Our customers are small workshops that build battery packs and now weld strip with hand-held pens, so weld quality follows the hand.
We want to offer them a floor-standing gantry battery spot welder.

1. It welds nickel strip, 0.08 to 0.3 mm thick, to upright 18650 and 21700 cells, with weld times of 1 to 20 ms. Both spots of a weld must land on the 7 mm cap of an 18650.
2. The table carries a pack of 60 kg. Weld faces lie 20 to 90 mm above the work surface, and welds are needed anywhere along a line at least 450 mm wide.
3. Contact force is settable from 10 to 35 N at each spot. Work that stands too high must never see more than 150 N in all.
4. Both of the operator's hands stay on the work. One weld every 2 s.
5. Supplies: an ordinary 230 V, 50 Hz socket, 350 W mean; shop air at 5 to 6 bar through an 8 mm hose.
6. The work surface is 650 to 850 mm high. The whole station stays within 1,150 x 850 mm of floor and 1,450 mm of height.
7. Mass 50 kg, so that two people can move it.
8. An emergency stop is within the seated operator's reach. If the mains fail, the work must come free by itself.
9. We expect to sell 200 a year. Works cost is to be at most 1,500 euros, with any tooling written off over the first year.
10. We are a general equipment builder. We have machining, sheet metal, welding, coating and electronics assembly, and regular suppliers for castings, mouldings, forgings, extrusions, printed parts, springs, plating and catalogue components.

---

**What the weld asks for**

For 0.3 mm nickel I plan on 5,000 A for 2 ms or 2,000 A for 20 ms. I allow 2 milliohms for the whole loop. The short weld then needs 10 V and 100 J, the long one 4 V and 160 J. At one long weld every 2 s the cables see √(2,000² x 0.02 / 2) = 200 A rms.

A welding transformer fed straight from the mains would draw 5,000 x 10 / 230 = 217 A, which no ordinary socket gives. So the energy is stored. Eight 150,000 µF capacitors make 1.2 F, which holds 346 J at 24 V.

**Move the head sideways, slide the pack the other way**

With a fixed head, a 60 kg pack must be pushed for every cell: about 180 N on glass at a friction of 0.3. Two motor-driven axes for that pack would take too much of 1,500 euros. I let the head run along a beam by hand and slide the pack only front to back, on a toughened glass plate.

The bench is welded from 30 x 1.2 mm S235 tube with 25 mm stretchers, 900 x 600 mm. If the whole 600 N lies near one long rail, 840 mm long, the moment is 126 N·m and the stress about 100 MPa, under half of yield. The glass surface is at 755 mm.

The gantry is 40 mm slotted 6063 profile with bought corner brackets. A welded gantry would need machined pads for the rail; the profile's slots take rail, shelf and air panel anywhere.

**Where the supply stands**

On top of the beam the supply would reach about 1,550 mm, over the limit. On the floor it would add about a metre of cable per pole: 0.7 milliohm in 50 mm², or 3.4 V at 5,000 A. It stands on a shelf behind the head. The price is weight that is high and far back. With the rear feet under the legs, the empty station would tip backward at an estimated 11 to 12 degrees, or under some 90 N on the top beam. So these feet stand 200 mm behind the legs, on outriggers of the bench's 30 mm tube: 90 + 565 x 0.2 / 1.2 = 184 N. If half of the 1,165 N of station and pack stands on one of them, its outrigger sees 583 x 0.185 = 108 N·m and about 85 MPa.

**Keeping the head from twisting the beam**

A size 15 profile rail, 690 mm long, lies on the beam's rear face. Two blocks give 550 mm of travel, from 160 left of centre to 390 right; the air panel takes the left end. The column's top plate reaches over the beam to the carrier.

The needles are 207 mm ahead of the rail, so 128 N of reaction makes 26.5 N·m. An arm with two ball-bearing rollers holds the column against both faces of the middle beam, 277 mm lower, and takes that as about 96 N. Rubber buffers end the travel; their stops are sized for a 200 N shove.

Height is set by a Tr8 x 2 screw over 150 mm, on two 12 mm rods. The screw locks itself under the head's 41 N, as its slope of 2 / (π x 7) = 0.09 lies under the friction of thread and knob, about 0.2 together, and a lever clamps the slider.

**Force from springs, not from air pressure**

A 25 mm cylinder gives 491 mm² x 0.5 MPa = 245 N. To get 2 x 10 N from it directly, the regulator would have to hold 0.04 MPa, where seal friction decides the result. So the cylinder only brings the ram down, and each needle has its own spring of 2.5 N/mm under a screwed knob. With 3 mm of follow, the spring gives from 7.5 N with no preload to (13 + 3) x 2.5 = 40 N, and the plunger's own weight adds about 4 N.

The cylinder pushes the ram through a relief spring: 75 N as fitted, 108 N after 20 mm more. With about 20 N of ram and plunger weight, high work sees at most 128 N, at 6 bar too. The two needles' 88 N stays below the 95 N at which the relief spring yields. An adjustable down stop ends the ram's travel between 6 and 20 mm, before the plungers run out of their 4 mm. At 20 mm the needles would wait 17 mm above the work, room for a finger. So the stop is locked at 7 mm on the finished head, for a gap of 7 - 3 = 4 mm. The needles are clamped 5 mm lower than the full stroke would need; otherwise the lowest weld face would lie at 23 mm.

The ram runs on two 10 mm rods in long ball bushings. A photo switch on each plunger must report contact before the weld fires. A pedal starts the cycle.

**Two spots on a 7 mm cap**

Needles of 3 mm rod sit with their axes 6 mm apart, with an insulating liner between the clamps. With centred 1.2 mm tips the spots would span 7.2 mm and miss the cap. I turn each point 0.8 mm off its axis, so the tips stand 4.4 mm apart and span 5.6 mm. Slotted brass plates open them to 9.4 mm for wider caps.

**The power path**

Twenty-four transistors switch the bank, 208 A each at the peak. They sit between copper buses and a copper drain bar with a finned sink. A 300 VA toroid charges the bank through a thyristor bridge and two 0.22 ohm resistors, which alone hold the first peak under 31 / 0.44 = 71 A. When the gate supply is gone, a 10 ohm resistor discharges the bank to 5 V in 10 x 1.2 x ln(24/5) = 19 s.

Two 50 mm² cables arch over the beam, with slack behind the case for the traverse. Two short 35 mm² loops follow the stroke in one wide bend each. Two 6 mm air tubes run clipped over the beam. Valve, head, pedal and stop leads have plugs with different pole counts, so none fits another's socket.

**Making 200 a year**

A 15,000 euro mould or casting die would add 75 euros to each station in the first year. So the head is milled from 6061 bar, the case is laser-cut and folded from 1 mm steel, and the knobs are turned from brass. Bushing seats that must line up are bored in one set-up. Rail, bushings, cylinder, valve, brackets, capacitors and terminals are catalogue parts.

**Assembly and service**

The bench is welded, coated and topped, then the gantry is bolted through it on sleeves that keep the load off the plywood. Ram, head, column and supply are built apart. The rods line up their end plates before the back plates are screwed on. The capacitors are screwed to the buses before their studs are held, so no terminal is strained. A needle changes by slackening two M3 screws.

**Check against the brief**

1. Strip and weld times: to be tested by peeling. Spots on the cap: they span 5.6 mm, so they land on it if the cell is placed within 0.7 mm; whether that works by hand is to be tested.
2. Pack of 60 kg: the frame holds it, at about 100 of 235 MPa; the plywood top and the glass on it are to be tested. Weld faces: met, from 18 mm at the shorter stroke up to about 110 mm, where the pack meets the column. Line: met, 550 mm.
3. Force: not shown yet. By calculation it is about 11 to 44 N at 3 mm of follow, and 9 N at 2 mm; the push of the cable loops is to be tested, and they must be made longer or softer if it puts 10 N out of reach. High work sees 128 N at most, leaving out impact, to be measured and throttled; until then the 150 N limit is open.
4. Hands on the work: met during a weld, missed when the head moves sideways, which takes one hand. Does the buyer allow that, or pay for a motor drive? One weld in 2 s: to be tested; I estimate 1 s to recharge.
5. Mains: the 300 VA transformer and 25 W auxiliary unit come to 325 W before losses, but a long weld every 2 s takes only 160 / 2 = 80 W from the bank, which points to under 350 W; to be tested. Air: met, the inlet takes the 8 mm hose, and 5 bar gives 245 N, over the relief spring's 108 N.
6. Surface 755 mm: met. Overall about 1,000 x 830 x 1,297 mm, with the outriggers, the head at its right end and over the cables: met.
7. Mass: missed, about 58 kg by estimate. For moves the supply, over 10 kg, must come off; I still have to ask the buyer whether a move in two parts will do. If not, 8 kg must come out of bench and gantry.
8. Stop on the bench's right rail: met, √(470² + 144²) = 492 mm from the middle of the front edge, where a seated arm reaches about 600 mm; a second one is on the case, farther off. On mains failure the valve's spring return lifts the ram with 206 N at 5 bar: met while there is air. Without air: missed, the ram can sink. The piston needs a return spring, over 20 N plus friction. The cylinder's stroke leaves no room for one under the piston, so a longer cylinder or a spring beside it has to be worked out.
9. Cost: not costed; quotes for 200 sets are needed. Hand traverse, catalogue parts and the absence of moulds and casting dies serve it.

Weak spots: the empty station tips backward at an estimated 22 degrees, or under some 184 N on the top beam, and its feet are not anchored. Floor brackets must be added, sized for a shove to the left as well. A 60 kg pack is still heavy to push front to back, at about 180 N; a low-friction sliding tray under it has to be worked out. Fingers can reach the needles, so the limited force needs a risk assessment. The weld loop has no fuse; a shorted transistor must be caught by the voltage check before the needles land. A short during a weld gets past that: missed. Each transistor needs its own fuse link, still to be sized: it must outlast every long weld, about 83² x 0.02 = 138 A²s, yet melt before a shorted transistor bursts under the whole loop's current.

The model that follows has no fuse links, return spring or floor brackets; I hold its release for all three. It draws the down stop backed off, to show the full stroke.

design.py (build123d, millimetres) builds the pieces and their assembly, and ends with product, the parts list, where each made piece names the folder of its shop programs. Its other words: bodies: what moves as one, the first standing still; joins: how the copies of a body hold; joints: a tree, each at 0 in the pose drawn; stops: copies that meet at the end of a range; couples: gears, screws, belts and cables; springs: their two ends; cables: drawn only; order: each copy with the way it comes from, and how far; show: about six seconds of the product at work; beside: lies by the product; carries: the load of its use; yearly: how many are made in a year; spec: the ratings, loads, sizes and flows of such a product; drives: what moves each axis; tools: tool points with their payload; unit: two parts of one bought reducer or screw. Part 1 of 5:

FILE: design.py
"""Gantry battery spot welder: a welded bench, a profile gantry, a pneumatic twin-needle head and a transistor supply."""

import math
from typing import NamedTuple

from build123d import *


UP, DOWN, RIGHT, LEFT, BACK, FRONT = (0, 0, 1), (0, 0, -1), (1, 0, 0), (-1, 0, 0), (0, 1, 0), (0, -1, 0)
SIDES = (-1, 1)
RISING, HANGING = (Align.CENTER, Align.CENTER, Align.MIN), (Align.CENTER, Align.CENTER, Align.MAX)

# ---------------------------------------------------------------- holes (ISO 261, ISO 273, ISO 4762)
PITCH = {3: 0.5, 4: 0.7, 5: 0.8, 6: 1, 8: 1.25, 10: 1.5, 14: 1}
TAP_DRILL = {3: 2.5, 4: 3.3, 5: 4.2, 6: 5, 8: 6.8, 10: 8.5, 14: 13}
CLEAR = {3: 3.4, 4: 4.5, 5: 5.5, 6: 6.6, 8: 9}
SUNK = {4: (8, 4.4), 5: (9.5, 5.4), 6: (11, 6.5)}
LEAD_IN, SLIP, PRESS, POINT = 0.5, 0.03, 0.03, 118  # chamfer of a seat, play of a slip fit, grip of a press fit, a drill's point
WASHER = {4: (4.3, 9, 0.8), 5: (5.3, 10, 1), 6: (6.4, 12, 1.6), 8: (8.4, 16, 1.6)}  # ISO 7089: bore, outside, thickness
CONICAL = {4: (4.3, 9, 1), 5: (5.3, 11, 1.2), 6: (6.4, 14, 1.5), 8: (8.4, 18, 2)}  # DIN 6796, pressed flat


class Holes(NamedTuple):
    """Like holes in one face: out is the face's normal, at are the mouths."""
    out: tuple
    at: list
    d: float
    depth: float
    kind: str = "drill"  # drill, flat, tap, ream or bore
    through: bool = True
    cbore: tuple = (0, 0)
    fine: float = 0  # the pitch of a fine thread

    @property
    def pitch(self):
        return self.fine or PITCH.get(self.d, 0)

    @property
    def core(self):
        return self.d - self.fine if self.fine else TAP_DRILL.get(self.d)

    @property
    def drill_depth(self):
        return self.depth + (0 if self.through else {"tap": 3 * self.pitch, "ream": 1}.get(self.kind, 0))


def clear(m, out, at, depth, sunk=False):
    return Holes(out, at, CLEAR[m], depth, cbore=SUNK[m] if sunk else (0, 0))


def tapped(m, out, at, depth, through=False):
    return Holes(out, at, m, depth, "tap", through)


# ---------------------------------------------------------------- bench
FRAME_W, FRAME_D, FRAME_TOP = 900, 600, 733
TUBE, BRACE, TUBE_WALL, TUBE_R = 30, 25, 1.2, 2
LEG_X, LEG_Y = (FRAME_W - TUBE) / 2, (FRAME_D - TUBE) / 2
FOOT_H, PLUG_T = 95, 3
LEG_L, LONG_RAIL_L, SIDE_RAIL_L = FRAME_TOP - FOOT_H - PLUG_T, FRAME_W - 2 * TUBE, FRAME_D - 2 * TUBE
LOW_BRACE_L, LOW_BRACE_Y, LOW_BRACE_Z, REAR_BRACE_Z = 2 * LEG_X - BRACE, 97, 137, 410
OUTRIGGER_L = 200  # the rear feet stand this far behind their legs
TOP_W, TOP_D, BOARD_T, MAT_T, EDGE_T, EDGE_H = 920, 620, 15, 2, 2, 20  # the board's thickness behind its edging
BOARD_W, BOARD_D = TOP_W - 2 * EDGE_T, TOP_D - 2 * EDGE_T
BENCH = FRAME_TOP + BOARD_T + MAT_T
TOP_SCREW_X, EDGE_SCREW_X = 300, 446
GLASS_W, GLASS_D, GLASS_T, GLASS_Y, BUMPER_X = 790, 486, 5, -60, 327
PAD_D, PAD_T, FOOT_NUT_Z = 58, 6, 40
PEDAL_W, PEDAL_L, PEDAL_AT, PEDAL_TURN, PEDAL_PIVOT, PEDAL_SWING = 100, 130, (241, -197, 0), -6, (0, -52, 14), 3
STATION_L, STATION_H, STATION_T, STATION_Y, STATION_DROP, STATION_SCREW_Y = 84, 46, 40, -100, 12, 30  # the stop station on the right rail

# ---------------------------------------------------------------- gantry
PROFILE, SLOT, LIP, CORE = 40, 8.3, 2.5, 6.8  # 40 x 40, slot 8
HALF = PROFILE / 2
POST_X, FRONT_Y, REAR_Y = 430, 80, 280
BEAM_Z, MID_Z, LOW_Z = 1200, 935, BENCH + HALF
CAP_T = 2
FRONT_POST_L, REAR_POST_L = BEAM_Z - HALF - BENCH, MID_Z + HALF - BENCH
BEAM_L, CROSS_L, SIDE_L = 2 * (POST_X + HALF - CAP_T), 2 * (POST_X - HALF), REAR_Y - FRONT_Y - PROFILE
GUSSET, GUSSET_W, GUSSET_T, GUSSET_RIB, GUSSET_HOLE = 38, 34, 5, 3, 20
GUSSET_KEY = (6, 8, 2)  # length, width and height of the keys that set a bracket in the slots
ANCHOR_Y, SEAT_D, CRUSH_D = 220, 24, 14  # rear bolts through the bench, the washers that the gantry stands on, and the sleeves that keep the bolts off the plywood
SHELF_W, SHELF_D = 900, 210
SHELF_AT = (0, FRONT_Y + HALF + SHELF_D / 2, MID_Z + HALF)
SHELF_SCREW_Y = (-55, 25)
RAIL_L, RAIL_S, RAIL_PITCH, RAIL_SCREWS = 690, 15, 60, 12  # HGR15 on the beam's rear face
BLOCK_L, BLOCK_W, BLOCK_H, BLOCK_HOLES, BLOCK_X = 61.4, 34, 28, 26, 31.5  # HGH15CA
TRAVERSE, CARRIER_X = (-160, 390), -46  # the rail runs 8 past the blocks at each end, for the buffers' stroke
BUFFER_D, BUFFER_L = 20, 15
END_STOP_W, END_STOP_H, END_STOP_T, END_STOP_FOOT, END_STOP_SCREW = 24, 43, 10, (23, 8), 14  # the foot's length and thickness
RAIL_X = sum(TRAVERSE) / 2 + CARRIER_X

# ---------------------------------------------------------------- air set
PANEL_W, PANEL_H, PANEL_T = 220, 120, 5
PANEL_AT = (-340, FRONT_Y - HALF, BEAM_Z + HALF - PANEL_H / 2)  # middle of its rear face
PORT_Z = 18  # air line above the panel's middle
REG_X, REG_OUT, REG_S, REG_TOP = -45, 26, 40, 19  # AFR2000
BRACKET_W, BRACKET_T, BRACKET_H, BRACKET_L, BRACKET_HOLE = 50, 2, 23, 48, (19, 16)
VALVE_X, VALVE_W, VALVE_T, VALVE_L = 76, 35, 22, 56  # 4V210-08
VALVE_HOLE, VALVE_PORT, VALVE_EXHAUST, AIR_WAY = (-11, 10), 9, 18, 4.5
VALVE_SPACER = 4
CLIP_L, CLIP_W, CLIP_H, CLIP_UP, CLIP_PITCH = 8, 20, 9, 5.5, 9  # twin clips for the 6 mm tubes
BEAM_CLIP, CLIP_LEAN, CASE_CLIP_X, CASE_CLIP_Z = (-202, 1212), 55, (-110, -60), 1256

# ---------------------------------------------------------------- column; y from the plane of its rods
COLUMN_Y, COLUMN_W, PLATE_T = 15, 100, 12
TOP_Z, BOTTOM_Z = BEAM_Z + HALF + 2, 865  # undersides of the top and bottom plates
COLUMN_H = TOP_Z + PLATE_T - BOTTOM_Z
COLUMN_FRONT, BACK_FACE, BACK_W = -13, 21, 74
BACK_Y, BACK_H = BACK_FACE + PLATE_T / 2, TOP_Z - BOTTOM_Z - PLATE_T
BACK_SLOT_W, BACK_SLOT = 19, (48, 251)
BACK_SCREW_X = (-26, 0, 26)
ROD_D, ROD_X, SCREW_X, JOURNAL_D, BUSH_D = 12, 21, 42, 5, 8  # the journals lie inside the 5.5 root of Tr8 x 2
BUSH_L, BUSH_FLANGE, END_PLAY = 5, 1, 0.05
CARRIER_W, CARRIER_T, CARRIER_H = 158, 10, 42
CARRIER_Y, CARRIER_SCREW_X = FRONT_Y + HALF + BLOCK_H + CARRIER_T / 2 - COLUMN_Y, (8, BLOCK_X, 58)
GLIDE_W, GLIDE_H, GLIDE_T, GLIDE_X = 44, 20, 11.5, 15
ARM_T, ARM_H, ARM_GAP, ARM_FOOT, ARM_SCREW_Z = 12, 14, 3, (16, 34), (10, 26)  # the foot's width and height
ARM_Z = MID_Z - HALF - ARM_GAP - ARM_H
ROLLER, ROLLER_RING, ROLLER_UP = (6, 19, 6), 10.2, 8  # ball bearing 626: bore, outside, width
ROLLER_Y = [FRONT_Y + PROFILE + s * (HALF + ROLLER[1] / 2) - COLUMN_Y - BACK_Y for s in SIDES]  # on both faces of the middle beam
TIE_AT, TIE_D = [(-44, 22), (44, 36)], 5
NOTCH_W, NOTCH_X = 20, 0  # the top plate's way for the air tubes, and the centre of its end
NOTCH_Y = BACK_FACE + PLATE_T + 2 + NOTCH_W / 2
LOCK_Y, LOCK_D, LOCK_H, LOCK_L, LOCK_THREAD, LOCK_NECK = 55, 18, 8, 17, 6, (2.5, 4.5)  # the neck's width and diameter
CHEEK_D, CHEEK_T, CHEEK_SCREW_Y = 32, 3, (-8, 10)
KNOB_D, KNOB_H = 22, 11
HEIGHT, LEAD, SCREW_L, JOURNAL_L = (-50, 100), 2, BACK_H - 4, (10, 26)  # the lower and the upper journal
SLIDER_Z, SLIDER_W, SLIDER_H, SLIDER_FRONT, SLIDER_BACK = 940, 99.8, 60, -14, 18
CLAMP_Y, CLAMP_Z, CLAMP_STUD, CLAMP_TURN, STOP_PIN_D = 12, 45, 12, 60, 6
NUT_HOLES, MOUNT_Z, DOWEL_X, DOWEL_Z, KEEPER_X = 16, (15, 44), 36, 10, 7
LM12, LM10, LM8 = (12, 21, 57), (10, 19, 55), (8, 15, 24)  # bore, outside, length

# ---------------------------------------------------------------- head; y from the cylinder's axis
HEAD_Y, HEAD_Z, HEAD_H = -48, 855, 194
HEAD_W, HEAD_T, NECK_W, SHOULDER_Z, REBATE = 96, 10, 60, 150, 1
HEAD_FACE = COLUMN_Y + SLIDER_FRONT - HEAD_T - HEAD_Y
CROWN_H, CROWN_LEFT, CROWN_RIGHT, CROWN_FRONT, CROWN_BEVEL = 26, -46, 30, -21, (9, 13)
CROWN_Z = HEAD_Z + HEAD_H - CROWN_H
LEDGE_W, LEDGE_H, LEDGE_FRONT, HEAD_SCREW_X = 56, 12, 14, 7
GUIDE_D, GUIDE_X, GUIDE_Y = 10, 17, 26
DOWN_STOP, DOWN_STOP_Y, DOWN_STOP_GAP = (6, 35), 21, 0.5  # thread and length; it sets the ram's travel from 6 to 20, is locked at 7 on the finished head, and is drawn backed off
CYL_S, CYL_L, CYL_BORE, CYL_HOLES, CYL_ROD, CYL_PORTS, STROKE = 40, 41, 25, 28, 10, (7, 34), 20  # SDA25x20
RAM_Z, RAM_W, RAM_H, RAM_FRONT, RAM_BACK, RAM_R = 892, 58, 84, -44, 37.5, 1.5
WINDOW, WINDOW_BACK, LEAD_WAY = (26, 64), -14, (24.5, -17.5)
RELIEF_D, RELIEF_WIRE, RELIEF_COILS, RELIEF_FREE, RELIEF_L = 18, 1.8, 15, 110, 64  # 1.6 N/mm and 75 N as fitted, 108 N at most
RELIEF_WASHER, SHOULDER, SHOULDER_HEAD, SHOULDER_THREAD = (6.6, 22, 2), (6, 70), (10, 4.5), (5, 9.5)  # ISO 7094 and ISO 7379
ROD_SCREW_Z, RELIEF_Z = RAM_H - SHOULDER[1], RAM_H - RELIEF_WASHER[2] - RELIEF_L
BUSH_PLATE_T, BUSH_SCREW_X = 3, 20
COVER_T, COVER_H, COVER_FRONT, COVER_BACK, COVER_SCREW_Y, COVER_SCREW_Z = 1, 92, RAM_FRONT - 1.5, -2, -8, (13, 73)
GUARD_Z, GUARD_SCREW_Y, GUARD_SCREW_Z = (-29, 42), 8, (8, 34)
PLUNGER_D, PLUNGER_L, PLUNGER_X, PLUNGER_Y, FOLLOW = 8, 95, 16, -32, 4
FLAT_L, FLAT_DEPTH = 5, 0.4  # under the set screws
COLLAR_W, COLLAR_H, COLLAR_FRONT, COLLAR_BACK, FLAG_Y = 14, 10, -11, 17.9, 14.5
SWITCH_W, SWITCH_T, SWITCH_H, SWITCH_Z, SWITCH_HOLE = 13.4, 6, 12, 40.5, (4, 9)
SPRING_D, SPRING_WIRE, SPRING_COILS, SPRING_FREE, SPRING_L = 11, 1.2, 9, 38, 30  # 2.5 N/mm
FORCE_D, FORCE_H, FORCE_THREAD, FORCE_SHANK, FORCE_NECK, FORCE_TURNS = 18, 39, 14, 23, (2, 12.4), (-5, 19)
SHOE_W, SHOE_H, SHOE_FRONT, SHOE_BACK, SHOE_SCREW = 24, 8, -10, 22, (7, 14)
SHOE_Z = RAM_Z - BUSH_PLATE_T - FOLLOW - SHOE_H
COLLAR_Z = RAM_Z + WINDOW[0]
INSULATOR_W, INSULATOR_T = 26, 2
PEG_D, PEG_L, PEG_AT = 3, 10, (8, 3)  # ceramic dowels from shoe to holder
PEG_IN = (PEG_L - INSULATOR_T) / 2
HOLDER_IN, HOLDER_OUT, HOLDER_H, HOLDER_FRONT, HOLDER_BORE = 2, 44, 22, -10, (6.2, 11.5, 8)
HOLDER_BUSH = (4.3, 11, 1.5, 6, 13)  # bore, flange, its thickness, sleeve, its length
HOLDER_Z = SHOE_Z - INSULATOR_T - HOLDER_H
LUG_Y, LUG_Z, LUG_DROOP = 8, 10, 20
TIP_T, TIP_IN, TIP_SCREW_X, TIP_SHIFT = 6, 0.5, (20.5, 29.5), 2.5
NEEDLE_D, NEEDLE_L, NEEDLE_X, NEEDLE_Z, NEEDLE_TIP, NEEDLE_OFFSET = 3, 92, 3, 827, 1.2, 0.8
NEEDLE_CONE = (5, 10)  # diameter and height of the cone that points it
JAW_T, JAW_SLIT, JAW_OUT, JAW_NOSE, JAW_Z, JAW_SCREW_X, JAW_SCREW_Z = 7, 0.8, 12, 5.5, (-10, 18), 7, (14, 6)
LINER_T = 0.5
JUNCTION_X, JUNCTION_Z, JUNCTION_W, JUNCTION_H, JUNCTION_T = 64, 984, 32, 34, 10
EAR_IN, EAR_OUT, EAR_H, EAR_T, EAR_SCREW = 32, 80, 32, 10, (39, 8)
PALM_T, LUG_LEAN = 3, {-1: -18, 1: 8}
HEAD_PLUG, SENSE_RESISTOR = (8, 1), (3.6, 12)  # M8 x 1 to IEC 61076-2-104; diameter and length in its sleeve
BIG_LUG = (8.4, 18, PALM_T, 13, 21, 16)  # hole, palm, thickness, barrel, reach, length
UPPER_LUG, LOOP_LUG = (8.4, 17, PALM_T, 11, 19, 14, 60), (6.4, 15, 2.5, 11, 11, 14, 15)  # the same with the reach to the bend, and its angle
LUG_NECK = 4  # from an angled lug's bend to its barrel
LOOP_RUN, LOOP_CORNER = (46, 38), (38, 872)  # straight on from the upper and the lower lug, and y and z of the corner between
SENSE_LUG, EARTH_LUG = (3.2, 5.5, 0.8, 4.4, 6, 10), (4.3, 8, 0.8, 5, 8, 10)

# ---------------------------------------------------------------- supply; from the middle of its underside
SUPPLY_FOOT_D, SUPPLY_FOOT_H = 25, 22
SUPPLY_AT = (-230, 235, SHELF_AT[2] + BOARD_T + SUPPLY_FOOT_H)
CASE_L, CASE_D, CASE_H, SHEET, SHEET_R = 364, 180, 303, 1, 1
CASE_LIP, FLANGE, BEZEL, BEZEL_X = 18, 15, 22, -190
COATS, CASE_PLAY, CASE_HOLE = 0.3, 0.8, 4  # room for four coats of powder, for those and a bend's scatter, and the holes for M3
CASE_SCREW_X, CASE_SCREW_IN, BEZEL_SCREW_X, BEZEL_SCREW_Z = (-148, 7, 162), 9, -175, (60, 167)
REAR_SCREW_Z, FLOOR_SCREW_Y = (60, 240), 50
SUPPLY_FEET = [(15 + s * x, y) for x, y in ((140, -65), (115, 50)) for s in SIDES]
CLINCH_HOLE, CLINCH_HOLE_M6, STANDOFF_HOLE = 4.2, 8.7, {3: 4.2, 4: 7.1}
CAN_D, CAN_H, CAN_POST, CAN_POLES, CAN_STUD = 76, 105, 6, 31.8, 12
BANK_X, CAN_PITCH, CAN_ROW = -6, 78, 40
CAN_X = [BANK_X + (k - 1.5) * CAN_PITCH for k in range(4)]
MINUS_Y, PLUS_Y = CAN_ROW - CAN_POLES / 2, CAN_ROW + CAN_POLES / 2
TRAY_L, TRAY_D, TRAY_T, TRAY_Z, TRAY_SCREW_Y = 316, 170, 3, 14, 77
CUSHION_L, CUSHION_D, CUSHION_T, CUSHION_SQUEEZE, CAN_COLLAR = 304, 140, 6, 2, 17  # foam takes up the cans' lengths, and the nuts' collars keep the studs off the tray
CAN_Z = TRAY_Z + TRAY_T + CUSHION_T - CUSHION_SQUEEZE
TRAY_SCREWS = [(BANK_X + x, s * TRAY_SCREW_Y) for x in (-150, 0, 150) for s in SIDES]
PILLAR_D, PILLARS = 10, [(BANK_X + a * CAN_PITCH, s * TRAY_SCREW_Y) for a in SIDES for s in SIDES]
BUS_Z, BUS_T, BUS_W = CAN_Z + CAN_H + CAN_POST, 3, 20
DIODE_X, DIODE_H, DIODE_EARS, DIODE_ANODES, PCB_T = 139, 16, 80, 35, 1.6  # TO-244
DIODE_THREAD = (6.35, 1.27)  # 1/4-20 UNC
BUS_POST_D, BUS_POST_H, BUS_SPIGOT, BUS_WINDOW = 12, DIODE_H - PCB_T, (8, 2.8), (58, 36)
SWITCH_PCB_Z, SWITCH_PCB = BUS_Z + BUS_T + BUS_POST_H, (-156, 128, 66)  # left, right, half width
DRAIN_W, DRAIN_T, DRAIN_R, DRAIN_SCREW_X = 14, 5, 5, (-96, -48, 0, 48, 96)
SINK_L, SINK_W, SINK_H = 208, 36, 20
TERMINAL_Y, TERMINAL_Z, TERMINAL_IN, TERMINAL_OUT, TERMINAL_HOLES = 30, 102, 14, 54, 36
TERMINAL_FLOAT = 2  # up and down, to meet the bank
STIFFENER_W, STIFFENER_H, STIFFENER_T = 160, 56, 4
DECK_X, DECK_D, DECK_T, DECK_Z = (-135, 146), 170, 3, 190
TOROID_X, TOROID_D, TOROID_H = 78, 115, 50
CONTROL_AT, CONTROL_L, CONTROL_D, CONTROL_HOLES, CONTROL_UP = (-72, -28), 116, 84, (54, 38), 10
PSU_AT, PSU_HOLES, BRIDGE_AT, BRIDGE_HOLES = (-88, 46), 55, (-24, 48), 50
CHARGE_AT, BLEED_AT = [(4, -48), (9, 48)], (114, -69)
RESISTOR_L, RESISTOR_W, RESISTOR_S, RESISTOR_HOLES = 49, 29, 15, (21.4, 39.7)  # 50 W case HS50 or RH-50, with its holes on a diagonal
RESISTOR_EAR, RESISTOR_TAG, RESISTOR_LEADS = (9, 2.5), (3, 70), 66  # an ear's length and thickness, the tags' diameter and span, and the leads' span
THERMOSTAT_X, THERMOSTAT_LEADS = 2, 8  # on the deck, between both charge resistors
CONTROL_PLUGS = {"supply": (-42, 36), "stop": (-52, -24), "keys": (-52, -5), "display": (-52, 17), "gate": (-38, -36), "valve": (8, -36), "head": (32, -36), "coil": (52, -24),
                 "front fan": (52, -11), "pedal": (52, 2), "thermostat": (52, 15), "rear fan": (38, 36), "charger": (24, 36), "station": (-22, -36)}
SWITCH_PLUGS = {"gate": (-150, -22), "charger": (-141, 46), "bleed": (-150, -50)}
FAN_S, FAN_T, FAN_HOLES, FAN_Y, FAN_Z = 60, 25, 50, 40, 264
INLET_AT, INLET_CUT, INLET_HOLES, EARTH_AT = (58, 212), (28, 31), 36, (72, 168)
FLOOR_EARTH_AT, LID_EARTH_AT, BOND_AT, BOND_X = (159.5, 40), (130, 30), (72, 45), 10
SOCKET_Y, SOCKET_Z = (-72, -47, 0, 52), 45  # valve, head, pedal, stop station
SOCKET_POLES = {"Valve socket": 2, "Socket": 6, "Pedal socket": 3, "Station socket": 4}  # GX12, in that order: no plug fits another's place
EYE_AT, EYE_D, EYE_W, EYE_OUT, EYE_SCREW = (-79, 290), (24, 30), 8, 17, 20  # the plus cable slides through it
LCD_Z, LCD_WINDOW, LCD_HOLES, LCD_IN = 262, (72, 40), (44, 32), 8
KEY_Y, KEY_Z, STOP_Y, ROCKER_Y = (-22, -4, 14, 32), 208, -58, 66

# ---------------------------------------------------------------- hole tables
PLUG_HOLE = Holes(UP, [(0, 0, PLUG_T)], 11, PLUG_T)
LONG_RAIL_HOLES = Holes(FRONT, [(0, -TUBE / 2, LONG_RAIL_L / 2 + s * TOP_SCREW_X) for s in SIDES], 4.8, TUBE, cbore=(10, TUBE - TUBE_WALL))  # heads pass the lower wall
LEFT_RAIL_HOLES, RIGHT_RAIL_HOLES = (Holes(FRONT, [(s * (LEG_X - POST_X), -TUBE / 2, SIDE_RAIL_L / 2 + y) for y in (FRONT_Y, ANCHOR_Y)], CLEAR[8], TUBE, cbore=(16.5, TUBE - TUBE_WALL))
                                     for s in SIDES)
VENT = Holes(FRONT, [(0, -BRACE / 2, 60)], 3, TUBE_WALL)
OUTRIGGER_HOLE = Holes(FRONT, [(0, -TUBE / 2, OUTRIGGER_L - TUBE / 2)], PLUG_HOLE.d, TUBE_WALL)
STATION_PILOTS = Holes(LEFT, [(-TUBE / 2, 0, SIDE_RAIL_L / 2 + STATION_Y + s * STATION_SCREW_Y) for s in SIDES], 3.3, TUBE_WALL)
ANCHORS = [(s * POST_X, y) for y in (FRONT_Y, ANCHOR_Y) for s in SIDES]
TOP_BOLT_HOLES = Holes(DOWN, [(x, y, 0) for x, y in ANCHORS], CRUSH_D + 0.4, BOARD_T)
TOP_PILOTS = Holes(DOWN, [(a * TOP_SCREW_X, b * LEG_Y, 0) for a in SIDES for b in SIDES], 3, 12.5, "flat", False)
EDGE_PILOTS = [Holes((0, b, 0), [(a * EDGE_SCREW_X, b * BOARD_D / 2, BOARD_T / 2) for a in SIDES], 2, 16, through=False) for b in SIDES]
EDGE_HOLES = Holes(RIGHT, [(EDGE_T / 2, (EDGE_H - BOARD_T) / 2 - MAT_T, TOP_W / 2 + a * EDGE_SCREW_X) for a in SIDES], 3.2, EDGE_T)
POST_THREAD = tapped(8, DOWN, [(0, 0, 0)], 20)
END_STOP_HOLE = clear(6, BACK, [(-END_STOP_SCREW, END_STOP_FOOT[1], 0)], END_STOP_FOOT[1])
END_STOP_THREAD = tapped(6, RIGHT, [(END_STOP_T, END_STOP_H - BUFFER_D / 2, 0)], END_STOP_T, True)
SHELF_HOLES = clear(6, UP, [(s * POST_X, y, BOARD_T) for s in SIDES for y in SHELF_SCREW_Y], BOARD_T)._replace(cbore=(14, 5))
SHELF_FEET = [(SUPPLY_AT[0] + x, SUPPLY_AT[1] + y - SHELF_AT[1], 0) for x, y in SUPPLY_FEET]
SHELF_SUPPLY = clear(6, DOWN, SHELF_FEET[:2], BOARD_T)
SHELF_MAT_HOLES = [Holes(DOWN, [(x, y, 0) for x, y, _ in SHELF_HOLES.at], SHELF_HOLES.cbore[0], MAT_T), Holes(DOWN, SHELF_FEET, SUPPLY_FOOT_D + 1, MAT_T)]

PANEL_HOLES = clear(6, UP, [(x - PANEL_AT[0], z - PANEL_AT[2], PANEL_T) for x, z in ((-POST_X, BEAM_Z), (-335, BEAM_Z), (-POST_X, 1120))], PANEL_T)
PANEL_BRACKET = tapped(4, UP, [(REG_X + s * BRACKET_HOLE[0], PORT_Z + REG_TOP + BRACKET_HOLE[1], PANEL_T) for s in SIDES], PANEL_T, True)
PANEL_VALVE = tapped(4, UP, [(VALVE_X + VALVE_HOLE[0], PORT_Z + s * VALVE_HOLE[1], PANEL_T) for s in SIDES], PANEL_T, True)
BRACKET_HOLES = clear(4, FRONT, [(s * BRACKET_HOLE[0], -BRACKET_T, BRACKET_HOLE[1]) for s in SIDES], BRACKET_T)

END_RODS = Holes(UP, [(s * ROD_X, 0, PLATE_T) for s in SIDES], ROD_D + SLIP, PLATE_T, "ream")
END_BUSH = Holes(UP, [(SCREW_X, 0, PLATE_T)], BUSH_D, PLATE_T, "ream")
END_CHEEKS = [tapped(4, (s, 0, 0), [(s * COLUMN_W / 2, y, PLATE_T / 2) for y in CHEEK_SCREW_Y], 9) for s in SIDES]
TOP_BACK = clear(6, UP, [(x, BACK_Y, PLATE_T) for x in BACK_SCREW_X], PLATE_T, True)
TOP_CARRIER = clear(5, UP, [(CARRIER_X + x, CARRIER_Y, PLATE_T) for x in CARRIER_SCREW_X], PLATE_T, True)
TOP_LOCK = tapped(LOCK_THREAD, UP, [(SCREW_X, LOCK_Y, PLATE_T)], PLATE_T, True)
BOTTOM_BACK = clear(6, DOWN, [(x, BACK_Y, 0) for x in BACK_SCREW_X], PLATE_T, True)
BOTTOM_GRUBS = tapped(5, FRONT, [(s * ROD_X, COLUMN_FRONT, PLATE_T / 2) for s in SIDES], -COLUMN_FRONT - ROD_D / 2 + 1, True)
TOP_PLATE_HOLES = [END_RODS, END_BUSH, TOP_BACK, TOP_CARRIER, TOP_LOCK, Holes(UP, [(*at, PLATE_T) for at in TIE_AT], TIE_D, PLATE_T), *END_CHEEKS]
BOTTOM_PLATE_HOLES = [END_RODS, END_BUSH, BOTTOM_BACK, BOTTOM_GRUBS, *END_CHEEKS]
BACK_ENDS = [tapped(6, out, [(x, 0, z) for x in BACK_SCREW_X], 16) for out, z in ((UP, BACK_H), (DOWN, 0))]
BACK_PAD = clear(5, FRONT, [(s * GLIDE_X, -PLATE_T / 2, BEAM_Z - BOTTOM_Z - PLATE_T) for s in SIDES], PLATE_T)._replace(cbore=(10, 6.5))
PAD_HOLES = tapped(5, FRONT, [(s * GLIDE_X, 0, 0) for s in SIDES], GLIDE_T, True)
BACK_ARM = tapped(5, LEFT, [(-BACK_W / 2, 0, ARM_Z - BOTTOM_Z - PLATE_T + z) for z in ARM_SCREW_Z], 12)
ARM_SCREWS = clear(5, LEFT, [(-ARM_T / 2, 0, z) for z in ARM_SCREW_Z], ARM_T)
ARM_AXLES = Holes(DOWN, [(0, y, 0) for y in ROLLER_Y], 7, ARM_H)  # oversize, to set each roller against the beam
CARRIER_BLOCKS = clear(4, BACK, [(s * BLOCK_X + a * BLOCK_HOLES / 2, CARRIER_T / 2, BEAM_Z - TOP_Z + b * BLOCK_HOLES / 2) for s in SIDES for a in SIDES for b in SIDES], CARRIER_T, True)
CARRIER_TOP = tapped(5, UP, [(x, 0, 0) for x in CARRIER_SCREW_X], 12)
CHEEK_HOLES = clear(4, UP, [(y, z, CHEEK_T) for z in (PLATE_T / 2, COLUMN_H - PLATE_T / 2) for y in CHEEK_SCREW_Y], CHEEK_T)
KNOB_GRUB = tapped(4, BACK, [(0, KNOB_D / 2, KNOB_H / 2)], (KNOB_D - JOURNAL_D) / 2 + 1, True)

SLIDER_SEATS = Holes(UP, [(s * ROD_X, 0, SLIDER_H) for s in SIDES], LM12[1] + SLIP, LM12[2], "bore", False)
SLIDER_WAYS = Holes(DOWN, [(s * ROD_X, 0, 0) for s in SIDES], ROD_D + 2, SLIDER_H - LM12[2])
SLIDER_SCREW_WAY = Holes(DOWN, [(SCREW_X, 0, 0)], 10.5, SLIDER_H)
SLIDER_NUT = tapped(3, DOWN, [(SCREW_X, s * NUT_HOLES / 2, 0) for s in SIDES], 8)
SLIDER_MOUNT = clear(6, BACK, [(0, SLIDER_BACK, z) for z in MOUNT_Z], SLIDER_BACK - SLIDER_FRONT, True)
SLIDER_DOWELS = Holes(FRONT, [(s * DOWEL_X, SLIDER_FRONT, DOWEL_Z) for s in SIDES], 4 + SLIP, 5, "ream", False)
SLIDER_CLAMP = tapped(6, RIGHT, [(SLIDER_W / 2, CLAMP_Y, CLAMP_Z)], 12)
SLIDER_STOP = Holes(LEFT, [(-SLIDER_W / 2, CLAMP_Y, CLAMP_Z)], STOP_PIN_D - PRESS, 10, "ream", False)
SLIDER_KEEPERS = tapped(4, UP, [(s * KEEPER_X, 0, SLIDER_H) for s in SIDES], 7)
SLIDER_HOLES = [SLIDER_SEATS, SLIDER_KEEPERS, SLIDER_WAYS, SLIDER_SCREW_WAY, SLIDER_NUT, SLIDER_MOUNT, SLIDER_DOWELS, SLIDER_CLAMP, SLIDER_STOP]

HEAD_MOUNT = tapped(6, BACK, [(0, HEAD_T, SLIDER_Z - HEAD_Z + z) for z in MOUNT_Z], HEAD_T, True)
HEAD_DOWELS = Holes(BACK, [(s * DOWEL_X, HEAD_T, SLIDER_Z - HEAD_Z + DOWEL_Z) for s in SIDES], 4 - PRESS, HEAD_T, "ream")
HEAD_CROWN = clear(5, BACK, [(s * HEAD_SCREW_X, HEAD_T, HEAD_H - CROWN_H / 2) for s in SIDES], HEAD_T, True)
HEAD_LEDGE = clear(4, BACK, [(s * HEAD_SCREW_X, HEAD_T, LEDGE_H / 2) for s in SIDES], HEAD_T, True)
HEAD_EARS = tapped(4, BACK, [(s * EAR_SCREW[0], HEAD_T, JUNCTION_Z - HEAD_Z + b * EAR_SCREW[1]) for s in SIDES for b in SIDES], HEAD_T, True)
HEAD_PLATE_HOLES = [HEAD_MOUNT, HEAD_DOWELS, HEAD_CROWN, HEAD_LEDGE, HEAD_EARS]
CYL_PATTERN = [(a * CYL_HOLES / 2, b * CYL_HOLES / 2) for a in SIDES for b in SIDES]
CROWN_CYLINDER = clear(6, UP, [(x, y, CROWN_H) for x, y in CYL_PATTERN], CROWN_H, True)
CROWN_PLUGS = [Holes(out, [(x, 0, CROWN_H / 2)], HEAD_PLUG[0], 9, "tap", False, fine=HEAD_PLUG[1]) for out, x in ((LEFT, CROWN_LEFT), (RIGHT, CROWN_RIGHT))]
CROWN_WAYS = [Holes(h.out, h.at, 6, (CROWN_RIGHT - CROWN_LEFT) / 2) for h in CROWN_PLUGS]
CROWN_HOLES = [Holes(UP, [(s * GUIDE_X, GUIDE_Y, CROWN_H) for s in SIDES], GUIDE_D + SLIP, CROWN_H, "ream"), CROWN_CYLINDER, *CROWN_PLUGS, *CROWN_WAYS,
               tapped(5, BACK, [(s * HEAD_SCREW_X, HEAD_FACE + REBATE, CROWN_H / 2) for s in SIDES], 14)]
LEDGE_GRUBS = tapped(5, FRONT, [(s * GUIDE_X, LEDGE_FRONT, LEDGE_H / 2) for s in SIDES], GUIDE_Y - LEDGE_FRONT - GUIDE_D / 2 + 1, True)
LEDGE_STOP = tapped(DOWN_STOP[0], DOWN, [(0, DOWN_STOP_Y, 0)], LEDGE_H, True)
LEDGE_HOLES = [Holes(UP, [(s * GUIDE_X, GUIDE_Y, LEDGE_H) for s in SIDES], GUIDE_D + SLIP, LEDGE_H, "ream"), LEDGE_GRUBS, LEDGE_STOP,
               tapped(4, BACK, [(s * HEAD_SCREW_X, HEAD_FACE + REBATE, LEDGE_H / 2) for s in SIDES], 13)]

RAM_GUIDES = Holes(DOWN, [(s * GUIDE_X, GUIDE_Y, 0) for s in SIDES], LM10[1] + SLIP, LM10[2], "bore", False)
RAM_PLUNGERS = Holes(DOWN, [(s * PLUNGER_X, PLUNGER_Y, 0) for s in SIDES], LM8[1] + SLIP, LM8[2], "bore", False)
RAM_PLATE = tapped(4, DOWN, [(s * BUSH_SCREW_X, 0, 0) for s in SIDES], 9)
RAM_SWITCHES = tapped(3, FRONT, [(s * PLUNGER_X + a * SWITCH_HOLE[0], WINDOW_BACK, SWITCH_Z + SWITCH_HOLE[1]) for s in SIDES for a in SIDES], 7)
RAM_COVER = [tapped(3, (s, 0, 0), [(s * RAM_W / 2, COVER_SCREW_Y, z) for z in COVER_SCREW_Z], 7) for s in SIDES]
RAM_GUARDS = [tapped(3, (s, 0, 0), [(s * RAM_W / 2, GUARD_SCREW_Y, z) for z in GUARD_SCREW_Z], 7) for s in SIDES]
GUARD_HOLES = clear(3, UP, [(GUARD_SCREW_Y, z, COVER_T) for z in GUARD_SCREW_Z], COVER_T)
RAM_LEAD_WAY = Holes(UP, [(s * LEAD_WAY[0], LEAD_WAY[1], RAM_H) for s in SIDES], 6, RAM_H - WINDOW[1])
RAM_HOLES = [RAM_GUIDES, RAM_PLUNGERS, RAM_PLATE, RAM_SWITCHES, *RAM_COVER, *RAM_GUARDS, RAM_LEAD_WAY,
             Holes(DOWN, RAM_PLUNGERS.at, PLUNGER_D + 1, WINDOW[0]),
             Holes(DOWN, [(0, 0, 0)], SHOULDER[0] + 1, RELIEF_Z, cbore=(SHOULDER_HEAD[0] + 1.5, ROD_SCREW_Z)),  # the play makes it a floating joint
             Holes(UP, [(0, 0, RAM_H)], RELIEF_D + 1, RAM_H - RELIEF_Z, "flat", False, (RELIEF_WASHER[1] + 2, RELIEF_WASHER[2] + STROKE)),
             Holes(UP, [(s * GUIDE_X, GUIDE_Y, RAM_H) for s in SIDES], GUIDE_D + 2, RAM_H - LM10[2]),
             tapped(FORCE_THREAD, UP, [(s * PLUNGER_X, PLUNGER_Y, RAM_H) for s in SIDES], RAM_H - WINDOW[1], True)]
BUSH_PLATE_SCREWS = clear(4, DOWN, RAM_PLATE.at, BUSH_PLATE_T)
BUSH_PLATE_HOLES = [BUSH_PLATE_SCREWS, Holes(DOWN, RAM_GUIDES.at, GUIDE_D + 2, BUSH_PLATE_T), Holes(DOWN, RAM_PLUNGERS.at, PLUNGER_D + 2, BUSH_PLATE_T), Holes(DOWN, [(0, 0, 0)], SHOULDER_HEAD[0] + 2, BUSH_PLATE_T)]
COVER_HOLES = [clear(3, (s, 0, 0), [(s * (RAM_W / 2 + COVER_T), COVER_SCREW_Y, z + BUSH_PLATE_T) for z in COVER_SCREW_Z], COVER_T) for s in SIDES]
COLLAR_GRUB = tapped(4, FRONT, [(0, COLLAR_FRONT, COLLAR_H / 2)], -COLLAR_FRONT - PLUNGER_D / 2 + 1, True)
COLLAR_HOLES = [Holes(UP, [(0, 0, COLLAR_H)], PLUNGER_D + SLIP, COLLAR_H, "ream"), Holes(UP, [(0, FLAG_Y, COLLAR_H)], 3 - PRESS, COLLAR_H, "ream"), COLLAR_GRUB]
SHOE_PATTERN = [(s * SHOE_SCREW[0], SHOE_SCREW[1]) for s in SIDES]
PEG_PATTERN = [(s * PEG_AT[0], PEG_AT[1]) for s in SIDES]
SHOE_GRUB = tapped(4, FRONT, [(0, SHOE_FRONT, 0)], -SHOE_FRONT - PLUNGER_D / 2 + 1, True)
SHOE_HOLES = [Holes(UP, [(0, 0, SHOE_H / 2)], PLUNGER_D + SLIP, SHOE_H, "ream"), tapped(4, UP, [(x, y, SHOE_H / 2) for x, y in SHOE_PATTERN], SHOE_H, True), SHOE_GRUB,
              Holes(DOWN, [(x, y, -SHOE_H / 2) for x, y in PEG_PATTERN], PEG_D + SLIP, PEG_IN + 0.5, "ream", False)]
INSULATOR_HOLES = [clear(m, UP, [(x, y, INSULATOR_T) for x, y in pattern], INSULATOR_T) for m, pattern in ((4, SHOE_PATTERN), (PEG_D, PEG_PATTERN))]
EAR_SCREWS = clear(4, FRONT, [(EAR_SCREW[0] - JUNCTION_X, -EAR_T / 2, b * EAR_SCREW[1]) for b in SIDES], EAR_T)
EAR_HOLES = [EAR_SCREWS, clear(8, FRONT, [(0, -EAR_T / 2, 0)], EAR_T)]
JAW_BORE = Holes(UP, [(NEEDLE_X, 0, JAW_Z[1])], NEEDLE_D, JAW_Z[1] - JAW_Z[0], "ream")
JUNCTION_HOLE = clear(8, FRONT, [(0, -JUNCTION_T, 0)], JUNCTION_T)


def holder_holes(s):
    """Screws up into the shoe, the lug's bolt, the needle plate's screws and the dowels; s is -1 on the left and 1 on the right."""
    return [Holes(DOWN, [(s * PLUNGER_X + x, y, 0) for x, y in SHOE_PATTERN], HOLDER_BORE[0], HOLDER_H, cbore=HOLDER_BORE[1:]),
            tapped(6, (s, 0, 0), [(s * HOLDER_OUT, LUG_Y, LUG_Z)], 10),
            tapped(4, FRONT, [(s * x, HOLDER_FRONT, HOLDER_H / 2) for x in TIP_SCREW_X], 8),
            Holes(UP, [(s * PLUNGER_X + x, y, HOLDER_H) for x, y in PEG_PATTERN], PEG_D + SLIP, PEG_IN, "ream", False)]


def needle_plate_holes(s):
    return [clear(4, FRONT, [(s * x, -TIP_T / 2, HOLDER_H / 2) for x in TIP_SCREW_X], TIP_T),
            tapped(3, FRONT, [(s * JAW_SCREW_X, -TIP_T / 2, z) for z in JAW_SCREW_Z], TIP_T, True)]


def jaw_holes(s):
    return clear(3, FRONT, [(s * JAW_SCREW_X, -JAW_T / 2, z) for z in JAW_SCREW_Z], JAW_T)


WALL_Y, REAR_X = CASE_D / 2 - SHEET, CASE_L / 2  # outside of the chassis, outside of the rear panel
CHASSIS_FRONT = Holes(FRONT, [(x, -WALL_Y, CASE_SCREW_IN) for x in CASE_SCREW_X], CLINCH_HOLE, SHEET)
CHASSIS_BACK = Holes(BACK, [(x, WALL_Y, CASE_H - CASE_SCREW_IN - SHEET) for x in CASE_SCREW_X], CLINCH_HOLE, SHEET)
CHASSIS_BEZEL = Holes(DOWN, [(BEZEL_SCREW_X, s * FLOOR_SCREW_Y, 0) for s in SIDES], CLINCH_HOLE, SHEET)
CHASSIS_REAR = [Holes(BACK, [(REAR_X - CASE_SCREW_IN, WALL_Y, z) for z in REAR_SCREW_Z], CASE_HOLE, SHEET),
                Holes(DOWN, [(REAR_X - CASE_SCREW_IN, s * FLOOR_SCREW_Y, 0) for s in SIDES], CASE_HOLE, SHEET)]
CHASSIS_TRAY = Holes(DOWN, [(x, y, 0) for x, y in TRAY_SCREWS], STANDOFF_HOLE[4], SHEET)
CHASSIS_FEET = Holes(DOWN, [(x, y, 0) for x, y in SUPPLY_FEET], CLINCH_HOLE_M6, SHEET)


def behind(holes, by, d):
    """The matching holes in the sheet that lies behind these, or in front if by is negative."""
    return holes._replace(at=[tuple(Vector(p) - Vector(holes.out) * by) for p in holes.at], d=d)


LID_HOLES = [behind(CHASSIS_FRONT, -SHEET, CASE_HOLE), behind(CHASSIS_BACK, -SHEET - COATS, CASE_HOLE)]
LID_BEZEL = Holes(FRONT, [(BEZEL_SCREW_X, -CASE_D / 2, z) for z in BEZEL_SCREW_Z], CLINCH_HOLE, SHEET)
BEZEL_HOLES = [behind(h, -SHEET, CASE_HOLE) for h in (LID_BEZEL, CHASSIS_BEZEL)]
BEZEL_LCD = Holes(LEFT, [(BEZEL_X, a * LCD_HOLES[0], LCD_Z + b * LCD_HOLES[1]) for a in SIDES for b in SIDES], STANDOFF_HOLE[3], SHEET)
BEZEL_KEYS = Holes(LEFT, [(BEZEL_X, y, KEY_Z) for y in KEY_Y], 7.2, SHEET)
BEZEL_STOP = Holes(LEFT, [(BEZEL_X, STOP_Y, KEY_Z)], 22.3, SHEET)
REAR_NUTS = [behind(h, SHEET, CLINCH_HOLE) for h in CHASSIS_REAR]
REAR_FANS = Holes(RIGHT, [(REAR_X, s * FAN_Y, FAN_Z) for s in SIDES], FAN_S - 3, SHEET)
REAR_FAN_SCREWS = clear(4, RIGHT, [(REAR_X, y + a * FAN_HOLES / 2, z + b * FAN_HOLES / 2) for _, y, z in REAR_FANS.at for a in SIDES for b in SIDES], SHEET)
REAR_TERMINALS = Holes(RIGHT, [(REAR_X, s * TERMINAL_Y, TERMINAL_Z) for s in SIDES], 18.4, SHEET)
REAR_TERMINAL_SCREWS = clear(4, RIGHT, [(REAR_X, y, z + b * TERMINAL_HOLES / 2) for _, y, z in REAR_TERMINALS.at for b in SIDES], SHEET)
STIFFENER_BORES = Holes(UP, [(s * TERMINAL_Y, 0, STIFFENER_T) for s in SIDES], REAR_TERMINALS.d, STIFFENER_T)
STIFFENER_THREADS = tapped(4, UP, [(x, b * TERMINAL_HOLES / 2, z) for x, _, z in STIFFENER_BORES.at for b in SIDES], STIFFENER_T, True)
REAR_INLET_NUTS = Holes(RIGHT, [(REAR_X, INLET_AT[0] + a * (INLET_HOLES / 2 + 2), INLET_AT[1]) for a in SIDES], CLINCH_HOLE, SHEET)
REAR_EYE_NUT = Holes(RIGHT, [(REAR_X, EYE_AT[0], EYE_AT[1] - EYE_SCREW)], CLINCH_HOLE, SHEET)
REAR_SOCKETS = Holes(RIGHT, [(REAR_X, y, SOCKET_Z) for y in SOCKET_Y], 12.2, SHEET)
REAR_EARTH = Holes(RIGHT, [(REAR_X, *EARTH_AT)], 4, SHEET)
BEZEL_EARTH = Holes(LEFT, [(BEZEL_X, *EARTH_AT)], 4, SHEET)
CHASSIS_EARTH = Holes(DOWN, [(*FLOOR_EARTH_AT, 0)], 4, SHEET)
LID_EARTH = Holes(UP, [(*LID_EARTH_AT, CASE_H)], 4, SHEET)
REAR_BOND = Holes(LEFT, [(REAR_X - SHEET, *BOND_AT)], 4, SHEET)
CANS = [(x, s * CAN_ROW) for x in CAN_X for s in SIDES]
TRAY_FIX = clear(4, UP, [(x, y, TRAY_T) for x, y in TRAY_SCREWS], TRAY_T)
TRAY_PILLARS = clear(4, DOWN, [(x, y, 0) for x, y in PILLARS], TRAY_T)
PILLAR_L = DECK_Z - TRAY_Z - TRAY_T
PILLAR_ENDS = [tapped(4, out, [(0, 0, z)], 10) for out, z in ((UP, PILLAR_L), (DOWN, 0))]
PLUS_HOLES, MINUS_HOLES = (Holes(UP, [(x, s * y, BUS_T) for x in CAN_X for s in SIDES], BUS_SPIGOT[0] + 0.2, BUS_T) for y in (PLUS_Y, MINUS_Y))
PLUS_DIODE = Holes(DOWN, [(DIODE_X, s * DIODE_EARS / 2, 0) for s in SIDES], CLINCH_HOLE_M6, BUS_T)
BUS_POST_HOLE = clear(5, DOWN, [(0, 0, -BUS_SPIGOT[1])], BUS_SPIGOT[1] + BUS_POST_H)
SWITCH_PCB_PLUS, SWITCH_PCB_MINUS = (clear(5, UP, [(x - BANK_X, y, PCB_T) for x, y, _ in h.at], PCB_T) for h in (PLUS_HOLES, MINUS_HOLES))
SWITCH_PCB_DRAIN = clear(4, DOWN, [(x, 0, 0) for x in DRAIN_SCREW_X], PCB_T)
DRAIN_HOLES = clear(4, UP, [(BANK_X + x, 0, DRAIN_T) for x in DRAIN_SCREW_X], DRAIN_T)
DRAIN_ANODES = Holes(UP, [(DIODE_X, s * DIODE_ANODES / 2, DRAIN_T) for s in SIDES], 7, DRAIN_T)
DRAIN_THERMOSTAT = tapped(4, UP, [(DIODE_X, 0, DRAIN_T)], DRAIN_T, True)
SINK_HOLES = tapped(4, FRONT, [(0, 0, SINK_L / 2 + x) for x in DRAIN_SCREW_X], 11)
CONTROL_PATTERN = [(a * CONTROL_HOLES[0], b * CONTROL_HOLES[1]) for a in SIDES for b in SIDES]
CONTROL_SCREWS = Holes(UP, [(x, y, PCB_T) for x, y in CONTROL_PATTERN], 3.2, PCB_T)
DECK_PILLARS = clear(4, UP, [(x, y, DECK_T) for x, y in PILLARS], DECK_T)
DECK_STANDOFFS = Holes(DOWN, [(CONTROL_AT[0] + x, CONTROL_AT[1] + y, 0) for x, y in CONTROL_PATTERN], STANDOFF_HOLE[3], DECK_T)
DECK_PSU = clear(3, DOWN, [(PSU_AT[0] + a * PSU_HOLES / 2, PSU_AT[1], 0) for a in SIDES], DECK_T)
DECK_BRIDGE = tapped(4, UP, [(BRIDGE_AT[0], BRIDGE_AT[1] + a * BRIDGE_HOLES / 2, DECK_T) for a in SIDES], DECK_T, True)
RESISTOR_PATTERN = [(s * RESISTOR_HOLES[0] / 2, s * RESISTOR_HOLES[1] / 2) for s in SIDES]
DECK_RESISTORS = tapped(3, UP, [(x + u, y + v, DECK_T) for x, y in CHARGE_AT for u, v in RESISTOR_PATTERN] + [(BLEED_AT[0] - v, BLEED_AT[1] + u, DECK_T) for u, v in RESISTOR_PATTERN], DECK_T, True)
DECK_THERMOSTAT = tapped(4, UP, [(THERMOSTAT_X, 0, DECK_T)], DECK_T, True)
DECK_TOROID = clear(6, UP, [(TOROID_X, 0, DECK_T)], DECK_T)

# ---------------------------------------------------------------- features
def facing(at, out):
    return Plane(origin=at, z_dir=out).location


def pierce(*tables):
    """Cuts the holes into the part that is being built."""
    for h in tables:
        mouths = [facing(p, h.out) for p in h.at]
        small = {"tap": h.core, "ream": round(h.d) - 0.2}.get(h.kind, h.d)
        with Locations(*mouths):
            Cylinder(h.d / 2, h.depth, align=HANGING, mode=Mode.SUBTRACT)
            if h.cbore[0]:
                Cylinder(h.cbore[0] / 2, h.cbore[1], align=HANGING, mode=Mode.SUBTRACT)
            if h.kind in ("ream", "bore"):
                Cone(h.d / 2, h.d / 2 + LEAD_IN, LEAD_IN, align=HANGING, mode=Mode.SUBTRACT)
            if h.drill_depth > h.depth:
                Cylinder(small / 2, h.drill_depth, align=HANGING, mode=Mode.SUBTRACT)
        if not h.through and h.kind in ("drill", "tap", "ream"):
            with Locations(*[m * Pos(Z=-h.drill_depth) for m in mouths]):
                Cone(0, small / 2, small / 2 / math.tan(math.radians(POINT / 2)), align=HANGING, mode=Mode.SUBTRACT)


def slab(x0, x1, y0, y1, z0, z1, mode=Mode.ADD):
    with Locations(((x0 + x1) / 2, (y0 + y1) / 2, (z0 + z1) / 2)):
        Box(abs(x1 - x0), abs(y1 - y0), abs(z1 - z0), mode=mode)


def boss(d, length, at=(0, 0, 0), out=UP, mode=Mode.ADD):
    with Locations(facing(at, out)):
        Cylinder(d / 2, length, align=RISING, mode=mode)


def hexagon(af, z0, z1, mode=Mode.ADD):
    with BuildSketch(Plane.XY.offset(z0)) as s:
        RegularPolygon(af / 2, 6, major_radius=False)
    extrude(s.sketch, z1 - z0, mode=mode)


def outline(corners, plane=Plane.XY):
    """A sketch through corners (u, v) or (u, v, radius)."""
    points = [c[:2] for c in corners]
    turn = sum(a[0] * b[1] - a[1] * b[0] for a, b in zip(points, points[1:] + points[:1]))
    with BuildSketch(plane) as s:
        Polygon(*(points if turn > 0 else points[::-1]), align=None)
        for c in corners:
            if len(c) > 2:
                fillet(s.vertices().sort_by_distance((c[0], c[1], 0))[0], c[2])
    return s.sketch


def oblong(u0, u1, v0, v1, r=0):
    return [(u, v, r) if r else (u, v) for u, v in ((u0, v0), (u1, v0), (u1, v1), (u0, v1))]


def spin(profile):
    """Revolves (radius, z) corners about Z."""
    revolve(outline(profile, Plane.XZ), Axis.Z)


def folded(outer, t, r, plane):
    """The section of a bent sheet: outer is its outside, and turns left at each square corner."""
    ways = [(Vector(b) - Vector(a)).normalized() for a, b in zip(outer, outer[1:])]
    lefts = [Vector(-w.Y, w.X) * t for w in ways]
    inner = [Vector(p) + n for p, n in zip(outer, [lefts[0], *(a + b for a, b in zip(lefts, lefts[1:])), lefts[-1]])]
    inner = [(p.X, p.Y) for p in inner]
    return outline([outer[0], *[(*p, r + t) for p in outer[1:-1]], outer[-1], inner[-1], *[(*p, r) for p in inner[-2:0:-1]], inner[0]], plane)


def pan(x, way, y0, y1, z0, z1, depth):
    """A panel whose outside lies at x, with four flanges of that depth toward way (1 or -1 along X) and open corners."""
    e, rim = SHEET + SHEET_R, x + way * depth
    across, upright = ([(rim, b), (x, b), (x, a), (rim, a)][::way] for a, b in ((y0, y1), (z0, z1)))
    extrude(folded(across, SHEET, SHEET_R, Plane.XY.offset(z0 + e)), z1 - z0 - 2 * e, dir=UP)
    extrude(folded(upright, SHEET, SHEET_R, Plane.XZ.offset(-y0 - e)), y1 - y0 - 2 * e, dir=BACK)


def rod_profile(d, length):
    return [(0, 0), (d / 2 - LEAD_IN, 0), (d / 2, LEAD_IN), (d / 2, length - LEAD_IN), (d / 2 - LEAD_IN, length), (0, length)]


def relief_and_head(m, neck, shank, d, height):
    """The upper end of a thumb screw's profile: the thread's relief, then the head."""
    width, root = neck
    return [(m / 2, shank - width), (root / 2, shank - width), (root / 2, shank), *[(r, shank + z) for r, z in rod_profile(d, height)[1:]]]


# ---------------------------------------------------------------- bench
def square_tube(side, length, *holes):
    with BuildPart() as p:
        with BuildSketch():
            RectangleRounded(side, side, TUBE_R)
            RectangleRounded(side - 2 * TUBE_WALL, side - 2 * TUBE_WALL, TUBE_R - TUBE_WALL, mode=Mode.SUBTRACT)
        extrude(amount=length)
        pierce(*holes)
    return p.part


def plate(corners, t, *holes):
    with BuildPart() as p:
        extrude(outline(corners), t, dir=UP)
        pierce(*holes)
    return p.part


def make_leg():
    return square_tube(TUBE, LEG_L)


def make_leg_plug():
    return plate(oblong(-TUBE / 2, TUBE / 2, -TUBE / 2, TUBE / 2, TUBE_R), PLUG_T, PLUG_HOLE)


def make_long_rail():
    return square_tube(TUBE, LONG_RAIL_L, LONG_RAIL_HOLES)


def make_left_rail():
    return square_tube(TUBE, SIDE_RAIL_L, LEFT_RAIL_HOLES)


def make_right_rail():
    return square_tube(TUBE, SIDE_RAIL_L, RIGHT_RAIL_HOLES, STATION_PILOTS)


def make_side_stretcher():
    return square_tube(BRACE, SIDE_RAIL_L, VENT)


def make_low_stretcher():
    return square_tube(BRACE, LOW_BRACE_L, VENT)


def make_rear_stretcher():
    return square_tube(BRACE, LONG_RAIL_L, VENT)


def make_outrigger():
    """It carries a rear foot behind the leg, against the supply's weight, which is high and far back."""
    return square_tube(TUBE, OUTRIGGER_L, OUTRIGGER_HOLE)


BOARD_OUTLINE = oblong(-BOARD_W / 2, BOARD_W / 2, -BOARD_D / 2, BOARD_D / 2)
SHELF_OUTLINE = oblong(-SHELF_W / 2, SHELF_W / 2, -SHELF_D / 2, SHELF_D / 2)


def make_bench_top():
    return plate(BOARD_OUTLINE, BOARD_T, TOP_BOLT_HOLES, TOP_PILOTS, *EDGE_PILOTS)


def make_bench_mat():
    return plate(BOARD_OUTLINE, MAT_T, TOP_BOLT_HOLES._replace(d=SEAT_D + 1))
